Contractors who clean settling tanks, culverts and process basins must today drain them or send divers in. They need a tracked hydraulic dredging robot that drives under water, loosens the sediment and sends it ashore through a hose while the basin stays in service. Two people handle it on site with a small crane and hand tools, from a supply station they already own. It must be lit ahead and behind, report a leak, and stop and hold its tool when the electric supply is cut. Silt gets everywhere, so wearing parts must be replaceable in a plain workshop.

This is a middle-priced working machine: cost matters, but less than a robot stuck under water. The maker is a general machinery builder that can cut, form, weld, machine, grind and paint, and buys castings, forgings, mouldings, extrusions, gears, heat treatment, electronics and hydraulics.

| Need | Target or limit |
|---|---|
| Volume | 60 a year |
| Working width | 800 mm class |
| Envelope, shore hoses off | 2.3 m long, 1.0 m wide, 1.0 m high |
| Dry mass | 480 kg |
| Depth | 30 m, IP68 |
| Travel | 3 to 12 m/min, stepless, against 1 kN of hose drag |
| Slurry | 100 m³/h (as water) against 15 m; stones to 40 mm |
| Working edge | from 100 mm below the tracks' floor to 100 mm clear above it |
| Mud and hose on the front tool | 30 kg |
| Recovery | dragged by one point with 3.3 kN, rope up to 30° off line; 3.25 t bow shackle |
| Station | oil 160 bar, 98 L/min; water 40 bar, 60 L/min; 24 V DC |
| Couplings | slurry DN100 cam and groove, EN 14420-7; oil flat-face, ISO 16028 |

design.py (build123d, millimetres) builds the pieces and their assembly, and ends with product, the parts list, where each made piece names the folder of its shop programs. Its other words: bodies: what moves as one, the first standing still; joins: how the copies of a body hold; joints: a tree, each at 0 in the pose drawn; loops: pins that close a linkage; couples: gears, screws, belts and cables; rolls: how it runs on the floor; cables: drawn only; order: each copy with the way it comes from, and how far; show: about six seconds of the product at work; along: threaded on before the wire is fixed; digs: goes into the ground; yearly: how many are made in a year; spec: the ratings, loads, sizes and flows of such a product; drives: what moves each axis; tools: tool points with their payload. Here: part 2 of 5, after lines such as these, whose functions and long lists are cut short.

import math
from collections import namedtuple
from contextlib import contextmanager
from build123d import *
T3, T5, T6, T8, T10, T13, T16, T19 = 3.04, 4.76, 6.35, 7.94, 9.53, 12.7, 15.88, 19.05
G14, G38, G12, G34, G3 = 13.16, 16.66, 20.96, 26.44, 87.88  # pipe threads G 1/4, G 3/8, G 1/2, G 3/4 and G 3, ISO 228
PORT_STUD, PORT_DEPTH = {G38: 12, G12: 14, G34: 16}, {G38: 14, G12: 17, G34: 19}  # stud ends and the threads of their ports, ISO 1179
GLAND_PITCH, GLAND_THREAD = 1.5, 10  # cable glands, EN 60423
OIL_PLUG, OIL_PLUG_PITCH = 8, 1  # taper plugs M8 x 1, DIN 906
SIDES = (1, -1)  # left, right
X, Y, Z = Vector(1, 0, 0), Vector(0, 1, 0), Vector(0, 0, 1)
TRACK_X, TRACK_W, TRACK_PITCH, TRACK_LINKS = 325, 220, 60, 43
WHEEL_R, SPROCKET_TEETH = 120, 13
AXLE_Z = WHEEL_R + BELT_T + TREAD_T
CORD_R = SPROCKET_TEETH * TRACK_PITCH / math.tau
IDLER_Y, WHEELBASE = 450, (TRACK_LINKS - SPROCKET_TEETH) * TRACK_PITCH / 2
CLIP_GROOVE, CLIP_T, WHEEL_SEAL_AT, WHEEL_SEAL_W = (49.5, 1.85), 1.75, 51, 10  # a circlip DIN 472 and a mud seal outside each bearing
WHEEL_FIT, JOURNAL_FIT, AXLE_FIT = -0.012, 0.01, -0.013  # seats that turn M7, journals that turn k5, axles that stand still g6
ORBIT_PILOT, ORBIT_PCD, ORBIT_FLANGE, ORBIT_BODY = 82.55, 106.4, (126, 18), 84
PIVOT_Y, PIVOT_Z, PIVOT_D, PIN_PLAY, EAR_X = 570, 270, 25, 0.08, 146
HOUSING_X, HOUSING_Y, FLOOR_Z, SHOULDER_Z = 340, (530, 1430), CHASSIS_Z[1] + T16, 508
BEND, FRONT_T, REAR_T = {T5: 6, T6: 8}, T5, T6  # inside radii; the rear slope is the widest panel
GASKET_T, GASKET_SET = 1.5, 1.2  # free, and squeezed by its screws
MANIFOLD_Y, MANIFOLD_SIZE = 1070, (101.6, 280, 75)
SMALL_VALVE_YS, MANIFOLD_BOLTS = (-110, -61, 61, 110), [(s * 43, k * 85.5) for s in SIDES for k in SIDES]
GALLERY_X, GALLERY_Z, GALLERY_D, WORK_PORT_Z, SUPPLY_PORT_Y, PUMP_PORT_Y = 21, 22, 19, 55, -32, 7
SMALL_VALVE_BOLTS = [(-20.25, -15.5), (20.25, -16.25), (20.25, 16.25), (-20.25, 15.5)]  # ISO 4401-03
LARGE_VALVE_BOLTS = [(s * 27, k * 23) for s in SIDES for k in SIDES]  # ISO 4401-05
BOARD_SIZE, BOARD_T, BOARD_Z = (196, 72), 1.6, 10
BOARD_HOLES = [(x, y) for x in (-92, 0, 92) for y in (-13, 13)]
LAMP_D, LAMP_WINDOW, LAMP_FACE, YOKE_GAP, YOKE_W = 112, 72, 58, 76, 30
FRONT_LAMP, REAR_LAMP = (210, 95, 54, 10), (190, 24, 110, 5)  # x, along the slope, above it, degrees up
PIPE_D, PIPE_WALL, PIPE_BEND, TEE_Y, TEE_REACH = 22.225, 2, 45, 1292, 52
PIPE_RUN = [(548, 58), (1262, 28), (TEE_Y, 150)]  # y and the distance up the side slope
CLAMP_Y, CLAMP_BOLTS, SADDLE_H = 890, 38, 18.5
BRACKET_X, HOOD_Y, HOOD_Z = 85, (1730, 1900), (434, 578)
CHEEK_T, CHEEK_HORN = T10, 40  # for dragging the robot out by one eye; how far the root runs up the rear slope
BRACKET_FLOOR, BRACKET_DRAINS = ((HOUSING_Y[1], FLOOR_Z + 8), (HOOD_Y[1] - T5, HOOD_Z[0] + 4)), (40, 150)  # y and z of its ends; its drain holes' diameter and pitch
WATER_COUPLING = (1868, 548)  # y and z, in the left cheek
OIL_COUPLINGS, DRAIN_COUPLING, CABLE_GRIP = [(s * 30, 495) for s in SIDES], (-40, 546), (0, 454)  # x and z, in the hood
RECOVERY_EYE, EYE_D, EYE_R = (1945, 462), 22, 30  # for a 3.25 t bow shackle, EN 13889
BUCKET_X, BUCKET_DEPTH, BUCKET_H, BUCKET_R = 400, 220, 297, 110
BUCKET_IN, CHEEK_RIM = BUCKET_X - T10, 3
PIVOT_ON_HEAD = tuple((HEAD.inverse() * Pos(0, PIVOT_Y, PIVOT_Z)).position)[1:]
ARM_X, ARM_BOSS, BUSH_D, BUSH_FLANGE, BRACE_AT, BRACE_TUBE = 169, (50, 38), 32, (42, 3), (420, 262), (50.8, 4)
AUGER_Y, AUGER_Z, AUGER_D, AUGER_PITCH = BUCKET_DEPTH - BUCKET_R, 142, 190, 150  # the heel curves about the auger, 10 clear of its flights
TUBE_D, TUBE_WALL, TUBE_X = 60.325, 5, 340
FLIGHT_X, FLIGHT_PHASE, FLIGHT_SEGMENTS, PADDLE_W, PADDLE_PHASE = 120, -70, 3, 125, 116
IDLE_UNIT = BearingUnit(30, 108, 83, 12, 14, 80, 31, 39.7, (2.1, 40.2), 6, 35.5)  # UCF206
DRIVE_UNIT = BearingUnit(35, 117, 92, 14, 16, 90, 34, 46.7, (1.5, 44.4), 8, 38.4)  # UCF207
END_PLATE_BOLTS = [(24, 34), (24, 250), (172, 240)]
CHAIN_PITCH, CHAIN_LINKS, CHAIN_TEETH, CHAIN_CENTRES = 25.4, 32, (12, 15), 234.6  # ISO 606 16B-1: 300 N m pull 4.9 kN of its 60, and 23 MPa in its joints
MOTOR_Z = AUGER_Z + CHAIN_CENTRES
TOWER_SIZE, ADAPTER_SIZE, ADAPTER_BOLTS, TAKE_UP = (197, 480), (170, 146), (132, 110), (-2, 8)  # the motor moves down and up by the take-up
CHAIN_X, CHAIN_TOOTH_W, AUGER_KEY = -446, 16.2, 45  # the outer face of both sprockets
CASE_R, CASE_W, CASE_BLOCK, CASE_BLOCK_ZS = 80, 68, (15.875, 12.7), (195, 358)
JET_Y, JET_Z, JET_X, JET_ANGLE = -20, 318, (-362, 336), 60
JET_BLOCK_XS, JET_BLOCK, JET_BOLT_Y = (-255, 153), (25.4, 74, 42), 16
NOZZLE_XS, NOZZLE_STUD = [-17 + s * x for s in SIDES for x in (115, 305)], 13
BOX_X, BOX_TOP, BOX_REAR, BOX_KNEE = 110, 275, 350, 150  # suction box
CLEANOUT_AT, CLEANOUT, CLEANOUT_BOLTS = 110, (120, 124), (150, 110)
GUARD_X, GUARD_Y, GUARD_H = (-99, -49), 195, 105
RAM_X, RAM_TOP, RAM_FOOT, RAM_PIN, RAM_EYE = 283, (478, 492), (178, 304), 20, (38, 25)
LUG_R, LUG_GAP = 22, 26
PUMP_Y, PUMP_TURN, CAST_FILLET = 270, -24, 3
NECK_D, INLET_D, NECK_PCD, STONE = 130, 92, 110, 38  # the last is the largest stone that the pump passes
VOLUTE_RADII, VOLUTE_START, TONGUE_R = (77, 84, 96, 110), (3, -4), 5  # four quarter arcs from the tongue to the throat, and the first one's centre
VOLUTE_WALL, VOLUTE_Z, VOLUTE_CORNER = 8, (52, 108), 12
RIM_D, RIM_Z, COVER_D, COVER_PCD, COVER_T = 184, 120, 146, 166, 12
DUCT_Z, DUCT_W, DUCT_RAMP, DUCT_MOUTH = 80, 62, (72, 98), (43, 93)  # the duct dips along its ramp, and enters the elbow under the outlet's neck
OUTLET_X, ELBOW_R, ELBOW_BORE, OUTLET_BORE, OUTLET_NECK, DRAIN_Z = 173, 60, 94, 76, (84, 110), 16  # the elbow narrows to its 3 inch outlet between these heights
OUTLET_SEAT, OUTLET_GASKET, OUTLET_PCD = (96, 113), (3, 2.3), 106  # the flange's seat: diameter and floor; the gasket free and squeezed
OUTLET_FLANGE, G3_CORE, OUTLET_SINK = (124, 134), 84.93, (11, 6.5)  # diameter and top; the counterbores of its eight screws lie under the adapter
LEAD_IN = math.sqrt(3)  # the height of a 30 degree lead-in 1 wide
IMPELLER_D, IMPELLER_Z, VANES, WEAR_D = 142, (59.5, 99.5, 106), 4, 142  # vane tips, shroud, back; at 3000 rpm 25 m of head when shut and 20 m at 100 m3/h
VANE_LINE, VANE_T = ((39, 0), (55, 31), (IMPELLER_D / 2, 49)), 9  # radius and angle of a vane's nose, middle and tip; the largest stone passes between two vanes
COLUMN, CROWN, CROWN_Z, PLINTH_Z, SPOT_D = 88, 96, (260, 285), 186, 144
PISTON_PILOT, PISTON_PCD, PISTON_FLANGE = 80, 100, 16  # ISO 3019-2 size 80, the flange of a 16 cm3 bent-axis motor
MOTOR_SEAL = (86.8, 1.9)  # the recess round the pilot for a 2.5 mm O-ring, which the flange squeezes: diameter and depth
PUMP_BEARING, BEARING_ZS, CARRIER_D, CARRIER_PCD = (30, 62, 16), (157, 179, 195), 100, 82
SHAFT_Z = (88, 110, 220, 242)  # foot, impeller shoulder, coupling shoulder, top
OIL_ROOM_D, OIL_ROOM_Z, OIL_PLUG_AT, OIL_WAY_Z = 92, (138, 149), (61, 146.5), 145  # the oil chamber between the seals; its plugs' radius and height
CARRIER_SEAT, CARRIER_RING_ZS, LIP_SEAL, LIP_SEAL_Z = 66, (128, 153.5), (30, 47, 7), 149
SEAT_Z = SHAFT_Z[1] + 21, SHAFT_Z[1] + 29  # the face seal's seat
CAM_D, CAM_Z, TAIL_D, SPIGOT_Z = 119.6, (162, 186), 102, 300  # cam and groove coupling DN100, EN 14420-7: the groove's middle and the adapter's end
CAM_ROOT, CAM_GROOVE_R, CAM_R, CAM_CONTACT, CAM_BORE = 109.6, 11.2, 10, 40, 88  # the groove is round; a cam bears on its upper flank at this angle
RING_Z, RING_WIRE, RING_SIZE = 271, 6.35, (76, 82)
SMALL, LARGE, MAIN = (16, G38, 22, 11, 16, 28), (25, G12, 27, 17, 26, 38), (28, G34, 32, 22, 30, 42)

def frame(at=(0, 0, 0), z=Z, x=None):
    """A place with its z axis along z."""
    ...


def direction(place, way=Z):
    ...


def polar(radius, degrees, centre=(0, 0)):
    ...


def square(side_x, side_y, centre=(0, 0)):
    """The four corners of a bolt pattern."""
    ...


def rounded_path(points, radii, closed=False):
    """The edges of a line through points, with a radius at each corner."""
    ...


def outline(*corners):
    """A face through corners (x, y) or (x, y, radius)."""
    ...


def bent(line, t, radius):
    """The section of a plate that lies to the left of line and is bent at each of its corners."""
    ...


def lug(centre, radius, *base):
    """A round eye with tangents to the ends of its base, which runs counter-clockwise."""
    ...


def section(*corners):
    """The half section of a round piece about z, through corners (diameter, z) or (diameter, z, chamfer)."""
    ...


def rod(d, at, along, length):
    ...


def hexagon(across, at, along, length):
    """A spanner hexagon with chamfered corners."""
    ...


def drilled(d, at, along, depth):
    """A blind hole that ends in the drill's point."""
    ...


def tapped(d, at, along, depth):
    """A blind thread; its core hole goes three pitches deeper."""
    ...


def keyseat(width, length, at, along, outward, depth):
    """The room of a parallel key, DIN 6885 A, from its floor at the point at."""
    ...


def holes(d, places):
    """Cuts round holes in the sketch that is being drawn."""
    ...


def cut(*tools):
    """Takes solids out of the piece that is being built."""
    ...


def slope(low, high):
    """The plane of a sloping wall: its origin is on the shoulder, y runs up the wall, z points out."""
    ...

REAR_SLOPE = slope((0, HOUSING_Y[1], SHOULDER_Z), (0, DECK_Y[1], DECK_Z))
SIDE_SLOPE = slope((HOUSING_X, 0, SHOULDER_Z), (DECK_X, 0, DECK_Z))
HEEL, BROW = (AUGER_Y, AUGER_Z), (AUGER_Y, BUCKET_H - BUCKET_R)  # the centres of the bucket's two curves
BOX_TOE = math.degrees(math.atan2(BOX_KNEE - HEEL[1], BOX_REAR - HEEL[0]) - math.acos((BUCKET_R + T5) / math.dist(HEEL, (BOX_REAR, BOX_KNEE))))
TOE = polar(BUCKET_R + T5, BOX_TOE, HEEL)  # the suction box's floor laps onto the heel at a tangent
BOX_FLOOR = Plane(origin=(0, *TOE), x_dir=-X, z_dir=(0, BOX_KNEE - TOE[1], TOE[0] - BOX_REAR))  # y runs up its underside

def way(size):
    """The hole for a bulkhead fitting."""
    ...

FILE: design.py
def yoke(height, line):
    with BuildPart() as bracket:
        with BuildSketch(Plane.XZ):
            add(bent([(s * (YOKE_GAP / 2 + T5), k * (height + YOKE_W)) for s, k in line], T5, BEND[T5]))
        extrude(amount=YOKE_W / 2, both=True)
        with BuildSketch(Plane.YZ):
            add(outline((-YOKE_W / 2, -1), (YOKE_W / 2, -1), (YOKE_W / 2, height + YOKE_W / 2, YOKE_W / 2), (-YOKE_W / 2, height + YOKE_W / 2, YOKE_W / 2)))
            holes(6.6, [(0, height)])
        extrude(amount=YOKE_GAP, both=True, mode=Mode.INTERSECT)
    return bracket.part


def make_front_yoke():
    return yoke(FRONT_LAMP[2], [(-1, 1), (-1, 0), (1, 0), (1, 1)])


def make_rear_yoke_half():
    return yoke(REAR_LAMP[2], [(0, 0), (1, 0), (1, 1)])  # too deep to bend as one U, so two halves meet in the middle


def pipe_points(s):
    """The corners of a water pipe: along the shoulder, up the slope, and across to the tee."""
    points = [SIDE_SLOPE.from_local_coords((y, up, T8 + PIPE_D / 2)) for y, up in PIPE_RUN]
    return [Vector(s * p.X, p.Y, p.Z) for p in (*points, Vector(TEE_REACH, TEE_Y, points[-1].Z))]


def tube_along(points, radii, d, wall=0):
    with BuildPart() as tube:
        with BuildSketch(Plane(origin=points[0], z_dir=points[1] - points[0])):
            Circle(d / 2)
            if wall:
                Circle(d / 2 - wall, mode=Mode.SUBTRACT)
        sweep(path=Wire(rounded_path(points, radii)))
    return tube.part


def make_water_pipe_left():
    return tube_along(pipe_points(1), (0, PIPE_BEND, PIPE_BEND, 0), PIPE_D, PIPE_WALL)


def make_water_pipe_right():
    return mirror(make_water_pipe_left(), Plane.YZ)


def make_pipe_nipple():
    """Welded into a pipe's end, which lies at z = 0; G 1/2 with a 60 degree cone."""
    with BuildPart() as nipple:
        revolve(section((13, -8), (18, -8, 0.8), (18, 0), (25.4, 0), (25.4, 9, 1), (18, 9), (18, 13.2), (G12, 13.2), (G12, 26, 1.4), (16.5, 26), (13, 23)), Axis.Z)
    return nipple.part


def make_clamp_pad():
    with BuildPart() as pad:
        with BuildSketch():
            RectangleRounded(26, CLAMP_BOLTS + 20, 4)
            holes(6, [(0, s * CLAMP_BOLTS / 2) for s in SIDES])
        extrude(amount=T8)
    return pad.part


def make_pipe_saddle():
    """Its feet stand 0.4 clear of the pad, so that the screws squeeze the pipe."""
    half, r = CLAMP_BOLTS / 2 + 8, PIPE_D / 2
    with BuildPart() as saddle:
        with BuildSketch(Plane.YZ):
            add(outline((-half, 0.4), (-r, 0.4), (-r, PIPE_D, r), (r, PIPE_D, r), (r, 0.4), (half, 0.4), (half, SADDLE_H, 2), (12.5, SADDLE_H), (12.5, PIPE_D + 8, 8), (-12.5, PIPE_D + 8, 8), (-12.5, SADDLE_H), (-half, SADDLE_H, 2)))
        extrude(amount=T16 / 2, both=True)
        cut(*[rod(6.6, (0, s * CLAMP_BOLTS / 2, 0), Z, SADDLE_H) for s in SIDES])
    return saddle.part


def make_tether_cheek():
    """Its eye stands clear behind the hood, so that the recovery bridle can pull back or up; its root wraps the shoulder and pulls along the rear slope"""
    root, (front, rear), top, (y, z) = HOUSING_Y[1], HOOD_Y, HOOD_Z[1], RECOVERY_EYE
    eye = [(rear, z - EYE_R, 60), (y + EYE_R, z - EYE_R, EYE_R - 1), (y + EYE_R, z + EYE_R, EYE_R - 1), (rear + 4, z + EYE_R, 12)]
    horn = REAR_SLOPE.from_local_coords((0, CHEEK_HORN, 0))
    with BuildPart() as cheek:
        with BuildSketch(Plane.YZ):
            add(outline((root, FLOOR_Z), *eye, (rear + 4, top + 4, 14), (front, top + 4, 20), (1640, horn.Z + 6, 60), (horn.Y, horn.Z + 6, 3), (horn.Y, horn.Z), (root, SHOULDER_Z, BEND[REAR_T] + REAR_T)))
            holes(EYE_D, [RECOVERY_EYE])
        extrude(amount=CHEEK_T / 2, both=True)
    return cheek.part


def make_water_inlet_cheek():
    with BuildPart() as cheek:
        add(make_tether_cheek())
        cut(rod(way(LARGE), (-CHEEK_T, *WATER_COUPLING), X, 2 * CHEEK_T))
    return cheek.part


TETHER_FLOOR = slope(*[(0, *end) for end in BRACKET_FLOOR])


def make_tether_floor():
    """Makes a channel of the two cheeks, and leads a sideways pull on the eyes into the housing's floor"""
    length, (drain, pitch) = math.dist(*BRACKET_FLOOR), BRACKET_DRAINS
    with BuildPart() as floor:
        with BuildSketch():
            with Locations((0, length)):
                Rectangle(2 * BRACKET_X, length - T5 * TETHER_FLOOR.y_dir.Z / TETHER_FLOOR.y_dir.Y, align=(Align.CENTER, Align.MAX))
            holes(drain, [(0, length / 2 + k * pitch) for k in (-1, 0, 1)])
        extrude(amount=T5)
    return floor.part


def make_tether_hood():
    """The tether's hoses end here; its cable hangs from the small hole by a stocking grip, and runs on to the housing."""
    (front, rear), (low, top) = HOOD_Y, HOOD_Z
    with BuildPart() as hood:
        with BuildSketch(Plane.YZ):
            add(bent([(rear, low), (rear, top), (front, top)], T5, BEND[T5]))
        extrude(amount=BRACKET_X, both=True)
        cut(*[rod(d, (x, rear, z), -Y, T5) for d, places in ((way(MAIN), OIL_COUPLINGS), (way(SMALL), [DRAIN_COUPLING]), (12, [CABLE_GRIP])) for x, z in places])
    return hood.part


def manifold_bores():
    """(size, mouth, direction, depth, thread depth): the P gallery on +x, the T gallery on -x, and what joins them and the work ports to the valve faces."""
    width, length, height = MANIFOLD_SIZE
    bores = []
    for s in SIDES:
        for k in SIDES:
            bores += [(GALLERY_D, Vector(s * GALLERY_X, k * length / 2, GALLERY_Z), Y * -k, length / 2 + 1, 0), (G12, Vector(s * GALLERY_X, k * length / 2, GALLERY_Z), Y * -k, 0, PORT_DEPTH[G12])]
        for y in SMALL_VALVE_YS:
            slant = Vector(s * GALLERY_X - 1.25, 0, GALLERY_Z - height)
            bores += [(6.5, Vector(1.25, y - s * 10.4, height), slant.normalized(), round(slant.length) - 7, 0), (6.5, Vector(1.2 + s * 8.75, y, height), -Z, height - WORK_PORT_Z, 0)]
            bores += [(6.5, Vector(s * width / 2, y, WORK_PORT_Z), X * -s, width / 2 - 8.75 - s * 1.2, 0), (G38, Vector(s * width / 2, y, WORK_PORT_Z), X * -s, 0, PORT_DEPTH[G38])]
        bores += [(10, Vector(s * 10.3, 1.6, height), -Z, height - WORK_PORT_Z, 0), (10, Vector(s * width / 2, 3, WORK_PORT_Z), X * -s, width / 2 - 10.3, 0), (G12, Vector(s * width / 2, PUMP_PORT_Y, WORK_PORT_Z), X * -s, 0, PORT_DEPTH[G12])]
        bores += [(17, Vector(s * width / 2, SUPPLY_PORT_Y, GALLERY_Z), X * -s, width / 2 - GALLERY_X, 0), (G34, Vector(s * width / 2, SUPPLY_PORT_Y, GALLERY_Z), X * -s, 0, PORT_DEPTH[G34])]
    slant = Vector(GALLERY_X, 0, GALLERY_Z - height)
    bores += [(10, Vector(0, 16.7, height), slant.normalized(), round(slant.length) - 3, 0), (10, Vector(-23.8, -9.5, height), -Z, height - GALLERY_Z, 0)]
    bores += [(5, Vector(x, y + at, height), -Z, 0, 10) for at in SMALL_VALVE_YS for x, y in SMALL_VALVE_BOLTS]
    return bores + [(6, Vector(x, y, height), -Z, 0, 12) for x, y in LARGE_VALVE_BOLTS]


def make_manifold():
    with BuildPart() as block:
        Box(*MANIFOLD_SIZE, align=(Align.CENTER, Align.CENTER, Align.MIN))
        cut(*[rod(6.6, (x, y, 0), Z, MANIFOLD_SIZE[2]) for x, y in MANIFOLD_BOLTS])
        cut(*[tapped(d, at, along, thread) if thread else drilled(d, at - along * 5, along, depth + 5) for d, at, along, depth, thread in manifold_bores()])
    return block.part


def make_driver_board():
    with BuildPart() as board:
        with BuildSketch():
            Rectangle(*BOARD_SIZE)
            holes(3.2, BOARD_HOLES)
        extrude(amount=BOARD_T)
    return board.part


# ---------------------------------------------------------------- bucket and arms

def heel_corner(rim=0):
    """Where the bucket's bottom meets its back. The bottom rises from the lip to the heel, so the lip lands first, with 9 degrees of relief."""
    run = AUGER_Y + rim
    rise = math.atan2(AUGER_Z, run) - math.asin((BUCKET_R + rim) / math.hypot(run, AUGER_Z))
    return BUCKET_DEPTH + rim, (BUCKET_DEPTH + 2 * rim) * math.tan(rise)


def bucket_outline(rim=0):
    """The D of the bucket's outside, grown by rim, but no lower than the lip."""
    r = BUCKET_R + rim
    return outline((-rim, 0), (*heel_corner(rim), r), (BUCKET_DEPTH + rim, BUCKET_H + rim, r), (-rim, BUCKET_H + rim, 3 * rim))


def make_bucket_shell():
    with BuildPart() as shell:
        with BuildSketch(Plane.YZ):
            add(bent([(0, 0), heel_corner(), (BUCKET_DEPTH, BUCKET_H), (0, BUCKET_H)], T5, BUCKET_R - T5))
        extrude(amount=BUCKET_IN, both=True)
        with BuildSketch(Plane.YZ):  # the mouth of the suction box
            add(outline(HEEL, polar(200, BOX_TOE + 2, HEEL), polar(200, 38, BROW), BROW))
            with Locations((BUCKET_DEPTH, HEEL[1] + 14)):
                Rectangle(2 * BUCKET_DEPTH, 24, mode=Mode.SUBTRACT)  # a tie across it
        extrude(amount=BOX_X - 10, both=True, mode=Mode.SUBTRACT)
    return shell.part

def make_right_cheek():
    with BuildPart() as cheek:
        with BuildSketch(Plane.YZ):
            add(bucket_outline(CHEEK_RIM))
            add(outline((-CHEEK_RIM, AUGER_Z), (TOWER_SIZE[0], AUGER_Z), (*TOWER_SIZE, 22), (-CHEEK_RIM, TOWER_SIZE[1], 22)))
            holes(66, [(AUGER_Y, AUGER_Z)])
            with Locations((AUGER_Y, MOTOR_Z + sum(TAKE_UP) / 2)):
                SlotCenterToCenter(TAKE_UP[1] - TAKE_UP[0], 66, rotation=90, mode=Mode.SUBTRACT)
            holes(12, square(DRIVE_UNIT.bolts, DRIVE_UNIT.bolts, HEEL))
            holes(10, square(*ADAPTER_BOLTS, (AUGER_Y, MOTOR_Z)))
        extrude(amount=T10 / 2, both=True)
    return cheek.part


def make_left_cheek():
    with BuildPart() as cheek:
        with BuildSketch(Plane.YZ):
            add(bucket_outline(CHEEK_RIM))
            holes(AUGER_D + 4, [(AUGER_Y, AUGER_Z)])  # the auger goes in through here
            holes(8, END_PLATE_BOLTS)
        extrude(amount=T10 / 2, both=True)
    return cheek.part


def make_end_plate():
    with BuildPart() as plate:
        with BuildSketch(Plane.YZ):
            add(outline((4, 7, 6), (BUCKET_DEPTH - 4, heel_corner()[1] + 3, BUCKET_R - 4), (BUCKET_DEPTH - 4, 215, 50), (155, BUCKET_H - 12, 50), (30, BUCKET_H - 12, 10), (4, 262, 10)))
            holes(IDLE_UNIT.boss - 4, [(AUGER_Y, AUGER_Z)])
            holes(11, square(IDLE_UNIT.bolts, IDLE_UNIT.bolts, HEEL))
            holes(9, END_PLATE_BOLTS)
        extrude(amount=T6 / 2, both=True)
    return plate.part


def make_motor_adapter():
    with BuildPart() as plate:
        with BuildSketch(Plane.YZ):
            with Locations((0, -sum(TAKE_UP) / 2)):
                RectangleRounded(*ADAPTER_SIZE, 10)
            holes(ORBIT_PILOT + 0.05, [(0, 0)])
            holes(12, [polar(ORBIT_PCD / 2, 90 * k) for k in range(4)])
            with Locations(*square(*ADAPTER_BOLTS, (0, -sum(TAKE_UP) / 2))):  # the slots tension the chain
                SlotCenterToCenter(TAKE_UP[1] - TAKE_UP[0], 11, rotation=90, mode=Mode.SUBTRACT)
        extrude(amount=T13 / 2, both=True)
    return plate.part


def case_band_blank():
    with BuildPart() as band:
        with BuildSketch(Plane.YZ):
            with Locations((AUGER_Y, AUGER_Z + CHAIN_CENTRES / 2)):
                SlotCenterToCenter(CHAIN_CENTRES, 2 * CASE_R, rotation=90)
                SlotCenterToCenter(CHAIN_CENTRES, 2 * (CASE_R - T3), rotation=90, mode=Mode.SUBTRACT)
            with Locations((AUGER_Y + CASE_R, sum(CASE_BLOCK_ZS) / 2)):
                Rectangle(10, 0.4, mode=Mode.SUBTRACT)  # the welded seam
        extrude(amount=-CASE_W)
    return band.part


CASE_SCREWS = [*[frame((-CASE_BLOCK[1] / 2, AUGER_Y + k * CASE_R, z), Y * k, X) for k in SIDES for z in CASE_BLOCK_ZS], frame((-CASE_BLOCK[1] / 2, AUGER_Y, MOTOR_Z + CASE_R), Z, X)]
CASE_DRAIN = frame((-CASE_W / 2, AUGER_Y, AUGER_Z - CASE_R), -Z)  # lets water and silt out
CASE_HOLES = [*[(6.6, at) for at in CASE_SCREWS], (16, CASE_DRAIN)]


def make_case_band():
    with BuildPart() as band:
        add(case_band_blank())
        cut(*[at * rod(d, (0, 0, 1), -Z, T3 + 3) for d, at in CASE_HOLES])
    return band.part


def make_case_face():
    with BuildPart() as face:
        with BuildSketch(Plane.YZ):
            with Locations((AUGER_Y, AUGER_Z + CHAIN_CENTRES / 2)):
                SlotCenterToCenter(CHAIN_CENTRES, 2 * CASE_R, rotation=90)
        extrude(amount=-T3)
    return face.part


def make_case_block():
    side, length = CASE_BLOCK
    with BuildPart() as block:
        Box(length, side, side)
        cut(rod(6, (0, -side / 2, 0), Y, side))
    return block.part


def make_head_arm():
    with BuildPart() as arm:
        with BuildSketch(Plane.YZ):
            add(lug(PIVOT_ON_HEAD, 38, (185, 238), (180, 66)))
            add(bucket_outline(), mode=Mode.SUBTRACT)
            holes(ARM_BOSS[0] + 0.3, [PIVOT_ON_HEAD])
            holes(60, [(305, 200)])
        extrude(amount=T13 / 2, both=True)
    return arm.part


def make_arm_boss():
    d, half = ARM_BOSS[0], ARM_BOSS[1] / 2
    with BuildPart() as boss:
        revolve(section((BUSH_D, -half, 0.5), (d, -half, 1), (d, half, 1), (BUSH_D, half, 0.5)), Axis.Z)
    return boss.part


def make_pivot_bush():
    bore, d, (flange, t) = PIVOT_D + 0.06, BUSH_D + 0.08, BUSH_FLANGE
    with BuildPart() as bush:  # its bore closes to the pivot's size as it is pressed in
        revolve(section((bore, -15, 0.5), (d, -15, 0.8), (d, 0), (flange, 0), (flange, t, 0.5), (bore, t, 0.5)), Axis.Z)
    return bush.part


def make_arm_brace():
    with BuildPart() as brace:
        with BuildSketch(Plane.YZ):
            Circle(BRACE_TUBE[0] / 2)
            Circle(BRACE_TUBE[0] / 2 - BRACE_TUBE[1], mode=Mode.SUBTRACT)
        extrude(amount=ARM_X - T13 / 2, both=True)
    return brace.part


def make_bucket_lug():
    with BuildPart() as plate:
        with BuildSketch(Plane.YZ):
            add(lug(RAM_FOOT, LUG_R, polar(BUCKET_R - 1, 80, BROW), BROW, polar(BUCKET_R - 1, 40, BROW)))
            add(bucket_outline(), mode=Mode.SUBTRACT)
            holes(RAM_PIN, [RAM_FOOT])
        extrude(amount=T10 / 2, both=True)
    return plate.part


BOX_BROW = BROW[0] + math.sqrt(BUCKET_R ** 2 - (BOX_TOP - T6 - BROW[1]) ** 2)  # where the box's top meets the bucket
NECK_BOLTS = [polar(NECK_PCD / 2, 45 + 90 * k - PUMP_TURN) for k in range(4)]


def make_suction_top():
    with BuildPart() as top:
        with BuildSketch():
            with Locations((0, BOX_BROW - PUMP_Y)):
                Rectangle(2 * BOX_X, BOX_REAR - BOX_BROW, align=(Align.CENTER, Align.MIN))
            holes(INLET_D, [(0, 0)])
            Rectangle(INLET_D + 4, INLET_D - 2 * STONE)  # a guard bar keeps out larger stones
            holes(9, [polar(NECK_PCD / 2, 45 + 90 * k) for k in range(4)])
        extrude(amount=-T6)
    return top.part


def make_suction_side():
    with BuildPart() as side:
        with BuildSketch(Plane.YZ):
            add(outline(TOE, (BOX_REAR, BOX_KNEE, BEND[T5] + T5), (BOX_REAR, BOX_TOP - T6), (BOX_BROW, BOX_TOP - T6), HEEL))
            add(bucket_outline(), mode=Mode.SUBTRACT)
        extrude(amount=T5 / 2, both=True)
    return side.part


def make_suction_floor():
    start = BOX_FLOOR.from_local_coords((0, -6, 0))
    with BuildPart() as floor:
        with BuildSketch(Plane.YZ):
            add(bent([(start.Y, start.Z), (BOX_REAR, BOX_KNEE), (BOX_REAR, BOX_TOP - T6)], T5, BEND[T5]))
        extrude(amount=BOX_X - T5, both=True)
        with BuildSketch(BOX_FLOOR):
            with Locations((0, CLEANOUT_AT)):
                RectangleRounded(*CLEANOUT, 12)
        extrude(amount=-T5, mode=Mode.SUBTRACT)
    return floor.part


def make_hose_guard():
    """Stands on the suction box and keeps the hoses off the casing's edge."""
    left, right = GUARD_X
    with BuildPart() as guard:
        with BuildSketch(Plane.XZ):
            add(outline((left, 0), (right, 0), (right, 40, 10), (right - 18, 62, 20), (right - 20, GUARD_H, 8), (left, GUARD_H, 8)))
        extrude(amount=T6)
    return guard.part


def cleanout_plate(t, opening, screw=9):
    with BuildPart() as plate:
        with BuildSketch():
            RectangleRounded(CLEANOUT_BOLTS[0] + 26, CLEANOUT[1] + 26, 12)
            if opening:
                RectangleRounded(*CLEANOUT, 12, mode=Mode.SUBTRACT)
            holes(screw, square(*CLEANOUT_BOLTS))
        extrude(amount=t)
    return plate.part


def make_cleanout_frame():
    return cleanout_plate(T10, True, 8)


def make_cleanout_cover():
    return cleanout_plate(T6, False)


def make_cleanout_gasket():
    return cleanout_plate(GASKET_T, True)


# ---------------------------------------------------------------- auger and jet bar

def make_auger_tube():
    with BuildPart() as tube:
        with BuildSketch():
            Circle(TUBE_D / 2)
            Circle(TUBE_D / 2 - TUBE_WALL, mode=Mode.SUBTRACT)
        extrude(amount=TUBE_X, both=True)
    return tube.part


def stub_root(shoulder, d):
    """The spigot and collar of a stub shaft; z = 0 is the tube's end."""
    return [(0, -30), (50, -30, 1.5), (50, 0), (TUBE_D, 0), (TUBE_D, 4, 1), (d + 8, 4), (d + 8, shoulder), (d, shoulder)]


DRIVE_STUB = (BUCKET_IN - DRIVE_UNIT.ring[1] - TUBE_X, -CHAIN_X - TUBE_X - 1)  # shoulder and end; the end bolt clamps sprocket and bearing between them
IDLE_STUB = (BUCKET_X - IDLE_UNIT.ring[1] - TUBE_X - 2, BUCKET_X - TUBE_X)  # 2 mm clear of its bearing both ways, for the weldments' scatter
AUGER_KEYS = [frame((s * (DRIVE_UNIT.bore / 2 - 5), 0, DRIVE_STUB[1] - 3 - AUGER_KEY / 2), X * s, Z) for s in SIDES]  # two keys 10 x 8, DIN 6885


def make_drive_stub():
    bearing, end = DRIVE_STUB
    with BuildPart() as stub:
        revolve(section(*stub_root(bearing, DRIVE_UNIT.bore), (DRIVE_UNIT.bore, end, 0.8), (0, end)), Axis.Z)
        cut(*[keyseat(10, AUGER_KEY, at.position, Z, direction(at), 6) for at in AUGER_KEYS], tapped(8, (0, 0, end), -Z, 27))
    return stub.part


def make_idle_stub():
    bearing, end = IDLE_STUB
    with BuildPart() as stub:
        revolve(section(*stub_root(bearing, IDLE_UNIT.bore), (IDLE_UNIT.bore, end, 0.8), (0, end)), Axis.Z)
        cut(tapped(12, (0, 0, end), -Z, 22))
    return stub.part


def make_end_cap():
    with BuildPart() as cap:
        revolve(section((13, 0), (37, 0, 0.5), (37, 16, 1.5), (13, 16)), Axis.Z)
    return cap.part


def flight_face(radius):
    """Half the flight's thickness along the axis: the plate stands steeper toward the tube."""
    return T5 / 2 * math.hypot(1, AUGER_PITCH / (math.tau * radius))


def helicoid(inner, outer, low, high, turn=0.5):
    """A right-handed screw sheet between the heights low(r) and high(r) of its section."""
    radii = [inner + (outer - inner) * (k / 6) ** 1.5 for k in range(7)]
    with BuildPart() as screw:
        with BuildSketch(Plane.XZ):
            with BuildLine():
                under, over = Spline(*[(r, low(r)) for r in radii]), Spline(*[(r, high(r)) for r in radii])
                Line(under @ 0, over @ 0)
                Line(under @ 1, over @ 1)
            make_face()
        sweep(path=Edge.make_helix(AUGER_PITCH, AUGER_PITCH * turn, AUGER_D / 3), is_frenet=True)
    return screw.part


def make_left_flight():
    """Half a turn, pressed from a flat ring."""
    return helicoid(TUBE_D / 2 + 0.15, AUGER_D / 2, lambda r: -flight_face(r), flight_face)


def make_right_flight():
    return mirror(make_left_flight(), Plane.XY)


def make_paddle():
    with BuildPart() as paddle:
        with BuildSketch(Plane.XZ):
            add(outline((TUBE_D / 2, -PADDLE_W / 2), (AUGER_D / 2, -PADDLE_W / 2, 2), (AUGER_D / 2, PADDLE_W / 2, 2), (TUBE_D / 2, PADDLE_W / 2)))
        extrude(amount=T5 / 2, both=True)
    return paddle.part


def make_jet_bar():
    """Along x, with the nozzles toward z."""
    with BuildPart() as bar:
        with BuildSketch(Plane.YZ.offset(JET_X[0])):
            Circle(PIPE_D / 2)
            Circle(PIPE_D / 2 - PIPE_WALL, mode=Mode.SUBTRACT)
        extrude(amount=JET_X[1] - JET_X[0])
        cut(*[rod(10, (x, 0, 0), Z, PIPE_D) for x in NOZZLE_XS])
    return bar.part


def make_nozzle_stub():
    """z = 0 is the top of the bar."""
    with BuildPart() as stub:
        revolve(section((5, -3), (9.8, -3, 0.5), (9.8, 0), (17.462, 0), (17.462, 22, 0.8), (10, 22), (10, 6.5), (8.5, 6.5), (8.5, 2), (5, 0.95)), Axis.Z)
    return stub.part


def make_nozzle():
    with BuildPart() as nozzle:
        revolve(section((4, -NOZZLE_STUD), (10, -NOZZLE_STUD, 1), (10, -3), (7.8, -3), (7.8, 0), (15.875, 0), (15.875, 5), (11, 19), (2, 19), (2, 12.6), (4, 12)), Axis.Z)
        with Locations((0, 11, 10), (0, -11, 10)):  # spanner flats
            Box(20, 9, 22, mode=Mode.SUBTRACT)
    return nozzle.part


def make_jet_block():
    """The origin is on the bar's axis. The top screw locks the bar once its jets are aimed."""
    width, length, height = JET_BLOCK
    front, low = -19, BUCKET_H - JET_Z
    with BuildPart() as block:
        with BuildSketch(Plane.YZ):
            add(outline((front, low), (front + length, low), (front + length, low + height - 12), (front + length - 12, low + height), (front, low + height)))
            holes(22.5, [(0, 0)])
            holes(9, [(JET_BOLT_Y - JET_Y, 0)])
        extrude(amount=width / 2, both=True)
        cut(rod(8, (0, 0, 0), Z, height))
    return block.part


def make_jet_collar():
    """Locates the bar against a block."""
    with BuildPart() as collar:
        revolve(section((22.5, 0), (28.575, 0, 0.5), (28.575, 8, 1), (22.5, 8)), Axis.Z)
    return collar.part


def make_jet_lug():
    with BuildPart() as plate:
        with BuildSketch(Plane.YZ):
            add(lug((JET_BOLT_Y, JET_Z), 13, (2, BUCKET_H), (60, BUCKET_H)))
            holes(8, [(JET_BOLT_Y, JET_Z)])
        extrude(amount=T8 / 2, both=True)
    return plate.part


# ---------------------------------------------------------------- pump

COVER_BOLTS = [polar(COVER_PCD / 2, 15 + 60 * k) for k in range(6)]
WEAR_SCREWS = [polar(NECK_PCD / 2 + 2, 90 * k - PUMP_TURN) for k in range(4)]
OUTLET_SCREWS, OUTLET_NOSE = [polar(OUTLET_PCD / 2, 22.5 + 45 * k) for k in range(8)], OUTLET_SEAT[1] + OUTLET_GASKET[1]
VOLUTE_CENTRES = [VOLUTE_START]
for quarter, (smaller, larger) in enumerate(zip(VOLUTE_RADII, VOLUTE_RADII[1:])):
    VOLUTE_CENTRES.append(polar(smaller - larger, -90 * quarter, VOLUTE_CENTRES[-1]))
DUCT_START, DUCT_OFFSET = VOLUTE_CENTRES[3][0], VOLUTE_CENTRES[3][1] + VOLUTE_RADII[3] - DUCT_W / 2
DUCT_END = math.sqrt(OUTLET_X ** 2 - DUCT_OFFSET ** 2)
VOLUTE = Rot(0, 0, -math.degrees(math.asin(DUCT_OFFSET / OUTLET_X)))  # its x runs along the duct, which leaves the last arc at a tangent


def duct_plane(along):
    return Plane(VOLUTE * frame((along, DUCT_OFFSET, 0), X, Y))


def casing_body(stock=0):
    """The outside of the casing, with draft from the volute's middle; stock lies on the faces that are machined."""
    low, high, half = VOLUTE_Z[0] - VOLUTE_WALL, VOLUTE_Z[1] + VOLUTE_WALL, DUCT_W / 2 + VOLUTE_WALL
    dipped = DUCT_MOUTH[0] - VOLUTE_WALL, DUCT_MOUTH[1] + VOLUTE_WALL
    with BuildPart() as body:
        for along, (under, over) in ((DUCT_START, (low, high)), (DUCT_RAMP[0], (low, high)), (DUCT_RAMP[1], dipped), (DUCT_END - 5, dipped)):
            with BuildSketch(duct_plane(along)):
                add(outline((-half, under, 20), (half, under, 20), (half + 1, DUCT_Z), (half, over, 14), (-half, over, 14), (-half - 1, DUCT_Z)))
        loft(ruled=True)
        with Locations((OUTLET_X, 0)):
            add(Solid.revolve(Plane.XZ * outline((0, DRAIN_Z - stock), (19, DRAIN_Z - stock), (20, DRAIN_Z + 6, 4), (ELBOW_R - 0.5, DRAIN_Z + 14, 40), (ELBOW_R + 1, DUCT_Z), (ELBOW_R, RIM_Z + 3), (0, RIM_Z + 3)), 360, Axis.Z))
        fillet(body.edges(Select.NEW), CAST_FILLET)
        for k, (centre, r) in enumerate(zip(VOLUTE_CENTRES, VOLUTE_RADII)):
            wall = r + VOLUTE_WALL
            with Locations(VOLUTE * Pos(centre) * Rot(0, 0, -90 * k)):
                add(Solid.revolve(Plane.XZ * outline((0, low), (wall, low, 20), (wall + 1, DUCT_Z), (wall, high, 14), (0, high)), 90, Axis.Z))
        revolve(Plane.XZ * outline((0, -stock), (NECK_D / 2 - 1, -stock), (NECK_D / 2, low - 1, 6), (NECK_D / 2 + 12, low + 1), (RIM_D / 2 + 1, DUCT_Z - 8), (RIM_D / 2 + 1.2, DUCT_Z), (RIM_D / 2, RIM_Z + stock), (0, RIM_Z + stock)), Axis.Z)
        split(bisect_by=Plane.XY.offset(RIM_Z + stock), keep=Keep.BOTTOM)
    return body.part


def casing_room(stock=0):
    """The wet inside: inlet, volute, duct and elbow. The gap to the vanes only opens, from 6 at the tongue to 46 at the throat"""
    low, high = VOLUTE_Z[0] + 2, VOLUTE_Z[1]
    inner, outer = DUCT_OFFSET - DUCT_W / 2, DUCT_OFFSET + DUCT_W / 2
    tongue = math.degrees(math.asin((inner - VOLUTE_START[1]) / VOLUTE_RADII[0]))
    with BuildPart() as room:
        with BuildSketch(Plane(VOLUTE * Pos(0, 0, low))) as plan:
            with BuildLine():
                arcs = [CenterArc(centre, r, -90 * k, 90 if k else tongue) for k, (centre, r) in enumerate(zip(VOLUTE_CENTRES, VOLUTE_RADII))]
                Polyline(arcs[3] @ 0, (DUCT_RAMP[0] + 20, outer), (DUCT_RAMP[0] + 20, inner), arcs[0] @ 1)
            make_face()
            fillet(plan.vertices().sort_by_distance(arcs[0] @ 1)[0], TONGUE_R)
        extrude(amount=high - low)
        fillet(room.edges().filter_by(Plane.XY), VOLUTE_CORNER)
        with BuildSketch(duct_plane(DUCT_RAMP[0])), Locations((0, DUCT_Z)):
            Rectangle(DUCT_W + 10, RIM_Z)
        extrude(amount=30, mode=Mode.SUBTRACT)
        for along, (under, over) in ((DUCT_RAMP[0], (low, high)), (DUCT_RAMP[1], DUCT_MOUTH), (DUCT_END - 14, DUCT_MOUTH)):
            with BuildSketch(duct_plane(along)), Locations((0, (under + over) / 2)):
                RectangleRounded(DUCT_W, over - under, VOLUTE_CORNER)
        loft(ruled=True)
        cut(*[Solid.make_cone(7, 22, 10, Plane(origin=(*p, high - 8))) for p in COVER_BOLTS])  # a boss under each cover bolt keeps its thread blind
        add([rod(INLET_D, (0, 0, 0), Z, DUCT_Z), rod(COVER_D - 2 * stock, (0, 0, DUCT_Z), Z, RIM_Z - DUCT_Z)])
        with Locations((OUTLET_X, 0)):
            add(Solid.revolve(Plane.XZ * outline((0, DRAIN_Z + 18), (ELBOW_BORE / 2, DRAIN_Z + 22, 30), (ELBOW_BORE / 2, OUTLET_NECK[0], 20), (OUTLET_BORE / 2, OUTLET_NECK[1], 10), (OUTLET_BORE / 2, RIM_Z), (0, RIM_Z)), 360, Axis.Z))
    return room.part


def lead_in(d, z):
    """Eases an O-ring into a bore of diameter d: a cone under z, and a wider bore from there to the rim."""
    return Solid.revolve(section((0, z - LEAD_IN), (d, z - LEAD_IN), (d + 2, z), (d + 2, RIM_Z + 1), (0, RIM_Z + 1)), 360, Axis.Z)


def make_pump_casing():
    with BuildPart() as casing:
        add(casing_body())
        cut(casing_room())
        cut(rod(WEAR_D + 2, (0, 0, VOLUTE_Z[0]), Z, 10), rod(OUTLET_SEAT[0], (OUTLET_X, 0, OUTLET_SEAT[1]), Z, RIM_Z - OUTLET_SEAT[1]), rod(G12, (OUTLET_X, 0, DRAIN_Z), Z, 25))
        cut(lead_in(COVER_D, RIM_Z))
        cut(*[tapped(8, (*p, RIM_Z), -Z, 10) for p in COVER_BOLTS], *[tapped(8, (*p, 0), Z, 16) for p in NECK_BOLTS], *[tapped(6, (*p, VOLUTE_Z[0]), -Z, 12) for p in WEAR_SCREWS])
        cut(*[tapped(6, (OUTLET_X + x, y, RIM_Z), -Z, 12) for x, y in OUTLET_SCREWS])
    return casing.part


def make_wear_plate():
    with BuildPart() as plate:
        with BuildSketch():
            Circle(WEAR_D / 2)
            Circle(INLET_D / 2, mode=Mode.SUBTRACT)
        extrude(amount=T6)
        with Locations(*[(*p, T6) for p in WEAR_SCREWS]):
            CounterSinkHole(3.3, 13.44 / 2, counter_sink_angle=90)
    return plate.part


def impeller_body(stock=0, rim_stock=0):
    """Semi-open, with four backward-curved vanes that run out to its rim; it turns clockwise seen from the motor"""
    tips, shroud, back = IMPELLER_Z
    r, nose, draft = IMPELLER_D / 2 + rim_stock, SHAFT_Z[0] - 1, stock / 4
    with BuildPart() as wheel:
        revolve(section((0, nose - stock), (35.5, nose - stock), (36, nose + 1), (44, nose + 5), (52, shroud - 2.5), (60, shroud), (2 * r + 30, shroud), (2 * r + 30, back + stock), (44 + 7 * stock, back + stock), (42 + 2 * stock, SHAFT_Z[1] + stock), (0, SHAFT_Z[1] + stock)), Axis.Z)
        camber = Edge.make_three_point_arc(*[polar(*p) for p in VANE_LINE])
        with BuildSketch(Plane.XY.offset(shroud)):
            with PolarLocations(0, VANES):
                SlotArc(Edge.make_tangent_arc(camber @ 0, camber % 0, camber @ 1 + (camber % 1) * 1.5), VANE_T)
        extrude(amount=tips - stock - shroud, taper=1.5)
        fillet([edge for edge in wheel.edges().filter_by_position(Axis.Z, shroud, shroud) if not edge.is_closed], 2)
        revolve(section((0, tips - stock), (2 * r, tips - stock), (2 * r, shroud - 2), (2 * r + draft, back + stock), (2 * r + draft, SHAFT_Z[1] + stock), (0, SHAFT_Z[1] + stock)), Axis.Z, mode=Mode.INTERSECT)
    return wheel.part


def make_impeller():
    with BuildPart() as wheel:
        add(impeller_body())
        with BuildSketch(Plane.XY.offset(IMPELLER_Z[0])):  # bore and keyway for an 8 x 7 key, DIN 6885
            Circle(12.5)
            Rectangle(15.8, 8, align=(Align.MIN, Align.CENTER))
        extrude(amount=60, mode=Mode.SUBTRACT)
        revolve(section((0, SHAFT_Z[1]), (26, SHAFT_Z[1]), (0, SHAFT_Z[1] - 13)), Axis.Z, mode=Mode.SUBTRACT)
    return wheel.part


def housing_body(stock=0):
    """The bearing housing's outside. Its square stands on a corner, where the mould parts."""
    flange = RIM_Z + COVER_T
    with BuildPart() as body:
        revolve(section((0, VOLUTE_Z[1] - stock), (COVER_D - 0.1 + 2 * stock, VOLUTE_Z[1] - stock, 1), (COVER_D - 0.1 + 2 * stock, RIM_Z - stock), (RIM_D + 2 * stock, RIM_Z - stock), (RIM_D + 2 * stock, flange + stock), (SPOT_D, flange + stock), (SPOT_D, flange + 5), (126, flange + 10), (118, flange + 24), (0, flange + 26)), Axis.Z)
        with BuildSketch(Plane.XY.offset(flange)):
            RectangleRounded(CROWN, CROWN, 24, rotation=45)
        extrude(amount=PLINTH_Z - flange)
        fillet(body.edges(Select.NEW), CAST_FILLET)
        with BuildSketch(Plane.XY.offset(flange)):
            RectangleRounded(COLUMN, COLUMN, 18, rotation=45)
        extrude(amount=CROWN_Z[0] - flange)
        fillet(body.edges(Select.NEW), CAST_FILLET)
        with BuildSketch(Plane.XY.offset(CROWN_Z[0] - 5)):
            RectangleRounded(COLUMN - 1, COLUMN - 1, 18, rotation=45)
        with BuildSketch(Plane.XY.offset(CROWN_Z[0])):
            RectangleRounded(CROWN, CROWN, 12, rotation=45)
        loft()
        with BuildSketch(Plane.XY.offset(CROWN_Z[0])):
            RectangleRounded(CROWN, CROWN, 12, rotation=45)
        extrude(amount=CROWN_Z[1] - CROWN_Z[0] + stock)
    return body.part


HOUSING_TURN = 45
PISTON_BOLTS = [polar(PISTON_PCD / 2, 90 * k) for k in range(4)]
CARRIER_BOLTS = [polar(CARRIER_PCD / 2, 90 * k) for k in range(4)]
FLANGE_HOLES = [polar(COVER_PCD / 2, 15 + 60 * k - HOUSING_TURN) for k in range(6)]
EYE_WAY = Vector(*polar(1, -90 - HOUSING_TURN))
CARRIER_Z, COVER_SEAL_Z, BEARING_TOP = VOLUTE_Z[1] + 9, RIM_Z - 6, BEARING_ZS[2] + PUMP_BEARING[2]
GREASE_WAY, BEARING_GAP_Z = Vector(*polar(1, -HOUSING_TURN)), (BEARING_ZS[0] + PUMP_BEARING[2] + BEARING_ZS[1]) / 2


def housing_bore():
    seat, top, roof, step, recess = PUMP_BEARING[1], CROWN_Z[1], CARRIER_Z + 0.3, CARRIER_RING_ZS[1] - 2.5, CROWN_Z[1] - MOTOR_SEAL[1]
    return [(CARRIER_D + 1, VOLUTE_Z[1]), (CARRIER_D + 1, roof), (CARRIER_SEAT + 2, roof), (CARRIER_SEAT, roof + LEAD_IN), (CARRIER_SEAT, step - 2 * LEAD_IN), (seat, step), (seat, BEARING_TOP),
            (56, BEARING_TOP), (56, BEARING_TOP + 6), (60, BEARING_TOP + 6), (60, top - 10), (PISTON_PILOT, top - 10), (PISTON_PILOT, recess - 0.5), (PISTON_PILOT + 1, recess), (MOTOR_SEAL[0], recess), (MOTOR_SEAL[0], top)]


def oil_room():
    """The cored chamber whose oil wets the seal's faces from inside and catches what they weep"""
    low, high = OIL_ROOM_Z
    return Solid.revolve(Plane.XZ * outline((0, low), (OIL_ROOM_D / 2, low, 4), (OIL_ROOM_D / 2, high, 4), (0, high)), 360, Axis.Z)


def make_bearing_housing():
    with BuildPart() as housing:
        add(housing_body())
        revolve(section((0, VOLUTE_Z[1]), *housing_bore(), (0, CROWN_Z[1])), Axis.Z, mode=Mode.SUBTRACT)
        cut(ring(COVER_D - 4.7, COVER_D, 4, COVER_SEAL_Z - 2))  # the O-ring's groove
        cut(oil_room(), *[rod(OIL_PLUG, (s * (OIL_ROOM_D / 2 - 6), 0, OIL_PLUG_AT[1]), X * s, 30) for s in SIDES])  # one plug fills it, one drains it
        cut(rod(6, GREASE_WAY * CROWN / 2 + Z * BEARING_GAP_Z, -GREASE_WAY, 8), rod(5, Z * BEARING_GAP_Z, GREASE_WAY, CROWN / 2))
        cut(*[rod(9, (*p, RIM_Z), Z, COVER_T) for p in FLANGE_HOLES], *[tapped(8, (*p, CROWN_Z[1]), -Z, 16) for p in PISTON_BOLTS])
        cut(*[tapped(6, (*p, CARRIER_Z + 0.3), Z, 13) for p in CARRIER_BOLTS], tapped(8, EYE_WAY * CROWN / 2 + Z * (RING_Z - 3), -EYE_WAY, 11))
    return housing.part


def make_seal_carrier():
    """Holds the face seal's seat and the lip seal, with oil between them, and clamps the bearings' outer rings"""
    low, top, spigot, nose = VOLUTE_Z[1], BEARING_ZS[0], CARRIER_SEAT - 0.05, PUMP_BEARING[1] - 0.05
    lower, upper = [[(d, z - 2), (d - 4.55, z - 2), (d - 4.55, z + 2), (d, z + 2)] for d, z in zip((spigot, nose), CARRIER_RING_ZS)]
    with BuildPart() as carrier:
        revolve(section((48, low, 1), (CARRIER_D, low, 0.5), (CARRIER_D, CARRIER_Z), (spigot, CARRIER_Z), *lower, (spigot, OIL_ROOM_Z[0], 1), (nose, OIL_ROOM_Z[0]), *upper, (nose, top, 0.5),
                        (LIP_SEAL[1], top, 0.5), (LIP_SEAL[1], LIP_SEAL_Z), (40, LIP_SEAL_Z), (40, SEAT_Z[1]), (48, SEAT_Z[1])), Axis.Z)
        with Locations(*[frame((*p, low), -Z) for p in CARRIER_BOLTS]):
            CounterSinkHole(3.3, 13.44 / 2, depth=10, counter_sink_angle=90)
        cut(rod(5, (-nose, 0, OIL_WAY_Z), X, 2 * nose))
    return carrier.part


def make_bearing_spacer():
    """Its groove and two holes lead grease from the nipple to the bearings"""
    half = (BEARING_ZS[1] - BEARING_ZS[0] - PUMP_BEARING[2]) / 2
    with BuildPart() as spacer:
        revolve(section((54, -half, 0.5), (61.8, -half, 0.5), (61.8, -1.5), (59, -1.5), (59, 1.5), (61.8, 1.5), (61.8, half, 0.5), (54, half, 0.5)), Axis.Z)
        cut(rod(2.5, (0, -40, 0), Y, 80))
    return spacer.part


SHAFT_KEYS = ((SHAFT_Z[0] + SHAFT_Z[1]) / 2, (SHAFT_Z[2] + SHAFT_Z[3]) / 2)

def make_pump_shaft():
    foot, hub, coupling, top = SHAFT_Z
    d, collar = PUMP_BEARING[0] + JOURNAL_FIT, (BEARING_ZS[0] + PUMP_BEARING[2], BEARING_ZS[1])
    with BuildPart() as shaft:  # M30 x 1.5 above the bearings
        revolve(section((0, foot), (25, foot, 0.8), (25, hub), (d, hub, 0.8), (d, collar[0]), (38.1, collar[0]), (38.1, collar[1]), (d, collar[1]), (d, BEARING_TOP - 2), (27.6, BEARING_TOP - 2), (27.6, BEARING_TOP + 1), (30, BEARING_TOP + 1), (30, coupling, 1), (25, coupling), (25, top, 0.8), (0, top)), Axis.Z)
        cut(*[keyseat(8, 20, (8.5, 0, z), Z, X, 5) for z in SHAFT_KEYS], tapped(8, (0, 0, foot), Z, 18))
    return shaft.part


def make_outlet_flange():
    """A companion flange with a G 3 thread, ISO 228; the casing cannot swing on the lathe about its outlet to take the thread itself"""
    (outside, top), spigot, (sink, depth) = OUTLET_FLANGE, OUTLET_SEAT[0] - 0.1, OUTLET_SINK
    with BuildPart() as flange:
        revolve(section((G3, OUTLET_NOSE), (spigot, OUTLET_NOSE, 0.5), (spigot, RIM_Z), (outside, RIM_Z, 1), (outside, top, 1), (G3, top, 0.3)), Axis.Z)
        with Locations(*[(*p, top) for p in OUTLET_SCREWS]):
            CounterBoreHole(3.3, sink / 2, depth)
    return flange.part


def make_outlet_gasket():
    with BuildPart() as gasket:  # the flange's spigot and the adapter's nose both squeeze it
        with BuildSketch():
            Circle(OUTLET_SEAT[0] / 2 - 0.5)
            holes(OUTLET_BORE + 1, [(0, 0)])
        extrude(amount=OUTLET_GASKET[0])
    return gasket.part


ADAPTER_RELIEF, SPANNER_HOLE = (84.5, OUTLET_FLANGE[1] - 4), (5, 6, OUTLET_FLANGE[1] + 5)  # behind the thread: diameter and start; for a hook spanner: diameter, depth and height


def make_discharge_adapter():
    """Male half of a DN100 cam and groove coupling, EN 14420-7. Its G 3 thread is screwed in against the gasket until the shoulder seats on the flange."""
    (groove, top), shoulder, (relief, start), (d, depth, z) = CAM_Z, OUTLET_FLANGE[1], ADAPTER_RELIEF, SPANNER_HOLE
    with BuildPart() as adapter:
        revolve(section((OUTLET_BORE, OUTLET_NOSE), (G3, OUTLET_NOSE, 1.5), (G3, start), (relief, start), (relief, shoulder), (CAM_D, shoulder, 0.5), (CAM_D, top, 2), (CAM_BORE, top, 1), (CAM_BORE, top - 3), (OUTLET_BORE, shoulder + 3)), Axis.Z)
        with Locations((0, 0, groove)):
            Torus(CAM_ROOT / 2 + CAM_GROOVE_R, CAM_GROOVE_R, mode=Mode.SUBTRACT)
        cut(drilled(d, (0, CAM_D / 2, z), -Y, depth))
    return adapter.part


# ---------------------------------------------------------------- standard parts

HEX = {6: (10, 4), 8: (13, 5.3), 10: (16, 6.4), 12: (18, 7.5), 16: (24, 10)}
KEY = {3: 2, 5: 4, 6: 5, 8: 6, 10: 8, 12: 10}


def screw(d, length, head, key=0):
    """head: the corners of its section from the shank outward and up to the axis."""
    with BuildPart() as part:
        revolve(section((0, -length), (d, -length, 0.6 if d > 3 else 0.3), *head), Axis.Z)
        if key:
            with BuildSketch(Plane.XY.offset(head[-1][1])):
                RegularPolygon(key / 2, 6, major_radius=False)
            extrude(amount=-0.4 * d, mode=Mode.SUBTRACT)
    return part.part


def hex_bolt(d, length, flange=0):
    with BuildPart() as bolt:
        add(screw(d, length, [(d, 0), (0, 0)]))
        add(hexagon(HEX[d][0], (0, 0, 0), Z, HEX[d][1] + (2 if flange else 0)))
        if flange:
            revolve(section((0, 0), (flange, 0), (flange, 1.2), (d, 2.6), (0, 2.6)), Axis.Z)
    return bolt.part


def cap_screw(d, length):
    head = {5: 8.5, 6: 10, 8: 13, 10: 16, 12: 18}[d]
    return screw(d, length, [(d, 0), (head, 0), (head, d, 0.08 * d), (0, d)], KEY[d])


def button_screw(d, length):
    head, high = {3: (5.7, 1.65), 6: (10.5, 3.3), 8: (14, 4.4)}[d]
    return screw(d, length, [(d, 0), (head, 0), (head, 0.15 * high), (0.88 * head, 0.45 * high), (0.7 * head, 0.76 * high), (0.5 * head, high), (0, high)], KEY[d] * 0.8 if d > 3 else 2)


def countersunk_screw(d, length):
    return screw(d, length, [(d, -0.62 * d), (2.24 * d, 0), (0, 0)], d - 2)


def set_screw(d, length):
    return screw(d, length, [(d, 0), (0, 0)], d / 2)


def nut(d, height, collar=0):
    with BuildPart() as part:
        add(hexagon(HEX[d][0], (0, 0, 0), Z, height))
        if collar:
            revolve(section((0, height), (0.94 * HEX[d][0], height), (0.8 * HEX[d][0], height + collar), (0, height + collar)), Axis.Z)
        cut(rod(d, (0, 0, 0), Z, height + collar))
    return part.part


def ring(bore, outside, width, z=0):
    with BuildPart() as part:
        revolve(section((bore, z), (outside, z), (outside, z + width), (bore, z + width)), Axis.Z)
    return part.part


def inner_ring(bore, outside, width):
    race = bore + 0.32 * (outside - bore)
    with BuildPart() as part:
        revolve(section((bore, 0, 0.4), (race, 0), (race, width), (bore, width, 0.4)), Axis.Z)
    return part.part


def outer_ring(bore, outside, width):
    rim, race = bore + 0.32 * (outside - bore) + 0.1, bore + 0.72 * (outside - bore)
    with BuildPart() as part:
        revolve(section((rim, 0.6), (race, 0.6), (race, 0), (outside, 0, 0.3), (outside, width, 0.3), (race, width), (race, width - 0.6), (rim, width - 0.6)), Axis.Z)
    return part.part


def lip_seal(bore, outside, width, lips):
    """The lips lean toward +z; pressure from there closes them."""
    edges = [c for k in range(lips) for c in ((bore + 3, 0.5 + 3 * k), (bore, 2.5 + 3 * k))]
    with BuildPart() as seal:
        revolve(section((outside, width, 0.5), (outside, 0, 0.5), (bore + 3, 0), *edges, (bore + 4, width - 0.5), (bore + 7, 2), (outside - 6, 2), (outside - 6, width)), Axis.Z)
    return seal.part


def make_wheel_circlip():
    with BuildPart() as clip:
        with BuildSketch():
            Circle(CLIP_GROOVE[0] / 2)
            holes(42.5, [(0.9, 0)])
            with Locations(*[polar(20.6, s * 18) for s in SIDES]):
                Circle(2.8)
                Circle(1.25, mode=Mode.SUBTRACT)
            Rectangle(30, 7, align=(Align.MIN, Align.CENTER), mode=Mode.SUBTRACT)
        extrude(amount=CLIP_T)
    return clip.part


def parallel_key(width, height, length):
    with BuildPart() as key:
        with BuildSketch():
            SlotOverall(length, width)
        extrude(amount=height)
        chamfer(key.faces().sort_by(Axis.Z)[0].edges() + key.faces().sort_by(Axis.Z)[-1].edges(), 0.3)
    return key.part


def o_ring(bore, cord):
    with BuildPart() as part:
        Torus((bore + cord) / 2, cord / 2)
    return part.part


def gland(d, across, cable):
    with BuildPart() as part:
        add([rod(d, (0, 0, -GLAND_THREAD), Z, GLAND_THREAD + 5.5), hexagon(across, (0, 0, 0), Z, 3.5), hexagon(across, (0, 0, 5.5), Z, 11.5)])
        revolve(section((0, 17), (across, 17), (0.8 * across, 22), (0, 22)), Axis.Z)
        cut(rod(cable, (0, 0, -GLAND_THREAD), Z, GLAND_THREAD + 22))
    return part.part


def gland_nut(d, across):
    with BuildPart() as part:
        add(hexagon(across, (0, 0, 0), Z, 3))
        cut(rod(d, (0, 0, 0), Z, 3))
    return part.part


def make_grease_nipple():
    with BuildPart() as nipple:
        revolve(section((0, -5.5), (6, -5.5, 0.5), (6, 3), (4, 5.5), (6.5, 7.5), (6.5, 8.5), (3.5, 10.5), (0, 10.5)), Axis.Z)
        add(hexagon(7, (0, 0, 0), Z, 3))
    return nipple.part


def make_port_plug():
    with BuildPart() as plug:
        add([rod(G12, (0, 0, 0), -Z, PORT_STUD[G12]), rod(27, (0, 0, 0), Z, 3), hexagon(22, (0, 0, 2), Z, 9)])
    return plug.part


# ---------------------------------------------------------------- bought units

def track_places(phase):
    """One place for each pitch of the track, on its inner face: y runs along it, z points out."""
    places, arc = [], math.pi * CORD_R
    for k in range(TRACK_LINKS):
        lower, s = divmod((phase + k * TRACK_PITCH) % (2 * (WHEELBASE + arc)), WHEELBASE + arc)
        turn = math.degrees(max(s - WHEELBASE, 0) / CORD_R)
        places.append(Pos(0, IDLER_Y + WHEELBASE / 2, AXLE_Z) * Rot(180 * lower, 0, 0) * Pos(0, min(s, WHEELBASE) - WHEELBASE / 2, 0) * Rot(-turn, 0, 0) * Pos(0, 0, WHEEL_R))
    return places
